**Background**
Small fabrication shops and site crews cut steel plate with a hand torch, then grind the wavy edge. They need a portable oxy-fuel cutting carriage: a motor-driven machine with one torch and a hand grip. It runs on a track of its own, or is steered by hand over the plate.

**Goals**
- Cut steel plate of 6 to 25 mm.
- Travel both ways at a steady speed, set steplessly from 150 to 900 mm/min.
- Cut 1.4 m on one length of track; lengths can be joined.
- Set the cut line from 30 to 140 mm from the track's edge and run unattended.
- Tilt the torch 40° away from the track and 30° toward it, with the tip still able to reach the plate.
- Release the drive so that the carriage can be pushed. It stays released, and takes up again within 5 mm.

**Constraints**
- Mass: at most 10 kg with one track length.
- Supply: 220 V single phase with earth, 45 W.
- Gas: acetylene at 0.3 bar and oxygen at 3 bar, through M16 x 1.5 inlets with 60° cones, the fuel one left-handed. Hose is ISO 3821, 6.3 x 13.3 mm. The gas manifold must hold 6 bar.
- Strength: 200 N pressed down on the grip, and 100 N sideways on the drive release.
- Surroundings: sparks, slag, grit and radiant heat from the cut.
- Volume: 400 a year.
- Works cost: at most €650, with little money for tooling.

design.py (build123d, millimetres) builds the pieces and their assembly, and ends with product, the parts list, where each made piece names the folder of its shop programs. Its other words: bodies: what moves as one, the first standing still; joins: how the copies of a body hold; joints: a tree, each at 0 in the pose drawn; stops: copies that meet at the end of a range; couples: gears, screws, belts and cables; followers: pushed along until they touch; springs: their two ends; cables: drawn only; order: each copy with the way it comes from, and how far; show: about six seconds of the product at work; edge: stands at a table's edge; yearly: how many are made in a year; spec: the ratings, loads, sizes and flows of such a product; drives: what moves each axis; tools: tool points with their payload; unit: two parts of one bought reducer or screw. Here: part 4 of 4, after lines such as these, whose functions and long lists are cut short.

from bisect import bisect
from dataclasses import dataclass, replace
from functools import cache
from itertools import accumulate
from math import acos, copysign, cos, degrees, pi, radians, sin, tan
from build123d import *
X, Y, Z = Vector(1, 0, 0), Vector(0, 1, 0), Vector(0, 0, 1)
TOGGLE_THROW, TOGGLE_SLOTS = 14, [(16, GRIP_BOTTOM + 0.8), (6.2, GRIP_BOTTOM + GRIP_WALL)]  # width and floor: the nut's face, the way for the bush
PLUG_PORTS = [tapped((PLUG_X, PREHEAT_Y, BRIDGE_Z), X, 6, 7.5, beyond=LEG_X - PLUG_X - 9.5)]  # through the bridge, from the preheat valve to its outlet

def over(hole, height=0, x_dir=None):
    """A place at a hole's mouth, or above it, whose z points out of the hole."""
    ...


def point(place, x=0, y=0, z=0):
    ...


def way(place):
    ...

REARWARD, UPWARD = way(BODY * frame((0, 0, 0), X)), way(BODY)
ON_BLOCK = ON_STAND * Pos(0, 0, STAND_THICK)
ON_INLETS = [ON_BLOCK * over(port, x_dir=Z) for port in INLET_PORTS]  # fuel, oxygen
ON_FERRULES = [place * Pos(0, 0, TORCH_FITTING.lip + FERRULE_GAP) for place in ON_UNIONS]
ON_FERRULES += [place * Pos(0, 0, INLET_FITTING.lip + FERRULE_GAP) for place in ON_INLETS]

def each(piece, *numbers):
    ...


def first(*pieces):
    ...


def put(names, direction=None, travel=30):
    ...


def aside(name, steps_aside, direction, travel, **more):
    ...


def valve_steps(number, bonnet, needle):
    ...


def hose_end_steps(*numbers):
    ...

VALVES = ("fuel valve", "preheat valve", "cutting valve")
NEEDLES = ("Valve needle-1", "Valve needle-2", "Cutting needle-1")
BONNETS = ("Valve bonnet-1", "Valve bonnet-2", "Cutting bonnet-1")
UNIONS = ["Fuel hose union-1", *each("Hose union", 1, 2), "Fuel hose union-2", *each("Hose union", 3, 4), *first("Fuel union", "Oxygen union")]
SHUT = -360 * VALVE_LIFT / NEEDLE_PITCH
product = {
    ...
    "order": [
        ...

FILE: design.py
        *[put(name, UPWARD, 40) for name in first("Feed pinion", "Pinion bush", "Wave washer", "Wing handle")], put(["Bush screw-1", "Set screw-1"], Y, 8),
        put("Bar weight-1", Y), put("Weight screw-1", Y, 60),
        *aside("rack", [put("Pivot body-1"), put("Lift rack-1", Z), put("Rack pin-1", X)], -Z, 110), put("Dog screw-2", Y, 12),
        *[put(name, -Y, 40) for name in ("Slit screw-3", "Feed pinion-2", "Pinion bush-2", "Wave washer-2", "Lift knob-1")], put("Set screw-2", Z, 8),
        put("Bush screw-2", -Z, 8),
        *aside("clamp", [put("Torch clamp-1"), put("Pivot stud-1", -X), put("Bevel collar-1", -X, 60), put("Stop pin-1", -X)], X, 50),
        put("Pivot washer-1", -X), put("Bevel wing nut-1", -X),
        *aside("block", [put("Valve block-1"), put(UNIONS[:3], UPWARD), put(UNIONS[6:], way(ON_INLETS[0])), put("Passage plug-1", way(ON_BLOCK * over(PLUG_PORTS[0]))),
                         put("Valve stand-1", -UPWARD), put(each("Stand screw", 1, 2), -UPWARD),
                         *[step for n in range(3) for step in valve_steps(n + 1, BONNETS[n], NEEDLES[n])]], UPWARD, 30),
        put("Stand bolt-1", REARWARD, 15),
        # The torch's hoses go on before it is clamped; later, it is turned in its slackened clamp to bring each nut to the spanner.
        *aside("torch", [put("Torch body-1"), put(each("Torch tube", 1, 2, 3), -Z), put("Torch head-1", -Z), put("Torch barrel-1", -Z, 60),
                         put(UNIONS[3:6], Z), *hose_end_steps(3, 4, 5)], Z, 60), put("Torch wing screw-1", -Y),
        put("Tip-1", -Z, 20), put("Tip nut-1", -Z, 65), *hose_end_steps(0, 1, 2, 6, 7),
        *aside("track", [put("Rail-1"), put(each("Track stop", 1, 2), Z), put(each("Track stop screw", 1, 2), -Z)], -Z, 30),
    ],
    "show": [
        {"move": {"cross feed": -25, "lift": -2, "speed": 60}, "seconds": 1},
        {"move": {"travel": -150}, "seconds": 3, "steady": True},
        {"move": {"cutting valve": SHUT, "lift": 10}, "seconds": 0.6},
        {"move": {"cross feed": 25, "bevel": 35, "direction": 2 * TOGGLE_THROW}, "seconds": 1},
        {"move": {"lift": -14, "cutting valve": 0}, "seconds": 0.6},
        {"move": {"travel": 0}, "seconds": 3, "steady": True},
    ],
    "edge": [0, -1, 150],  # the edge of the plate that is being cut
    "spec": {
        "grams": 9700,
        "loads": [{"on": "Grip-1", "newtons": 200, "way": -Z}, {"joint": "clutch", "newtons": 100}, {"in": "Valve block-1", "bar": 6}],
        "volts": 220,
        "watts": 45,
        "mates": [["Oxygen union-1", "M16x1.5"], ["Fuel union-1", "M16x1.5"]],
        "flows": [{"of": gas, "bar": bar, "in": point(ON_FERRULES[inlet], z=2), "out": point(ON_FERRULES[n], z=2),
                   "open": {VALVES[n]: 0}, "shut": {VALVES[n]: SHUT}}
                  for n, (gas, bar, inlet) in enumerate([("acetylene", 0.3, 6), ("oxygen", 3, 7), ("oxygen", 3, 7)])],
    },
}
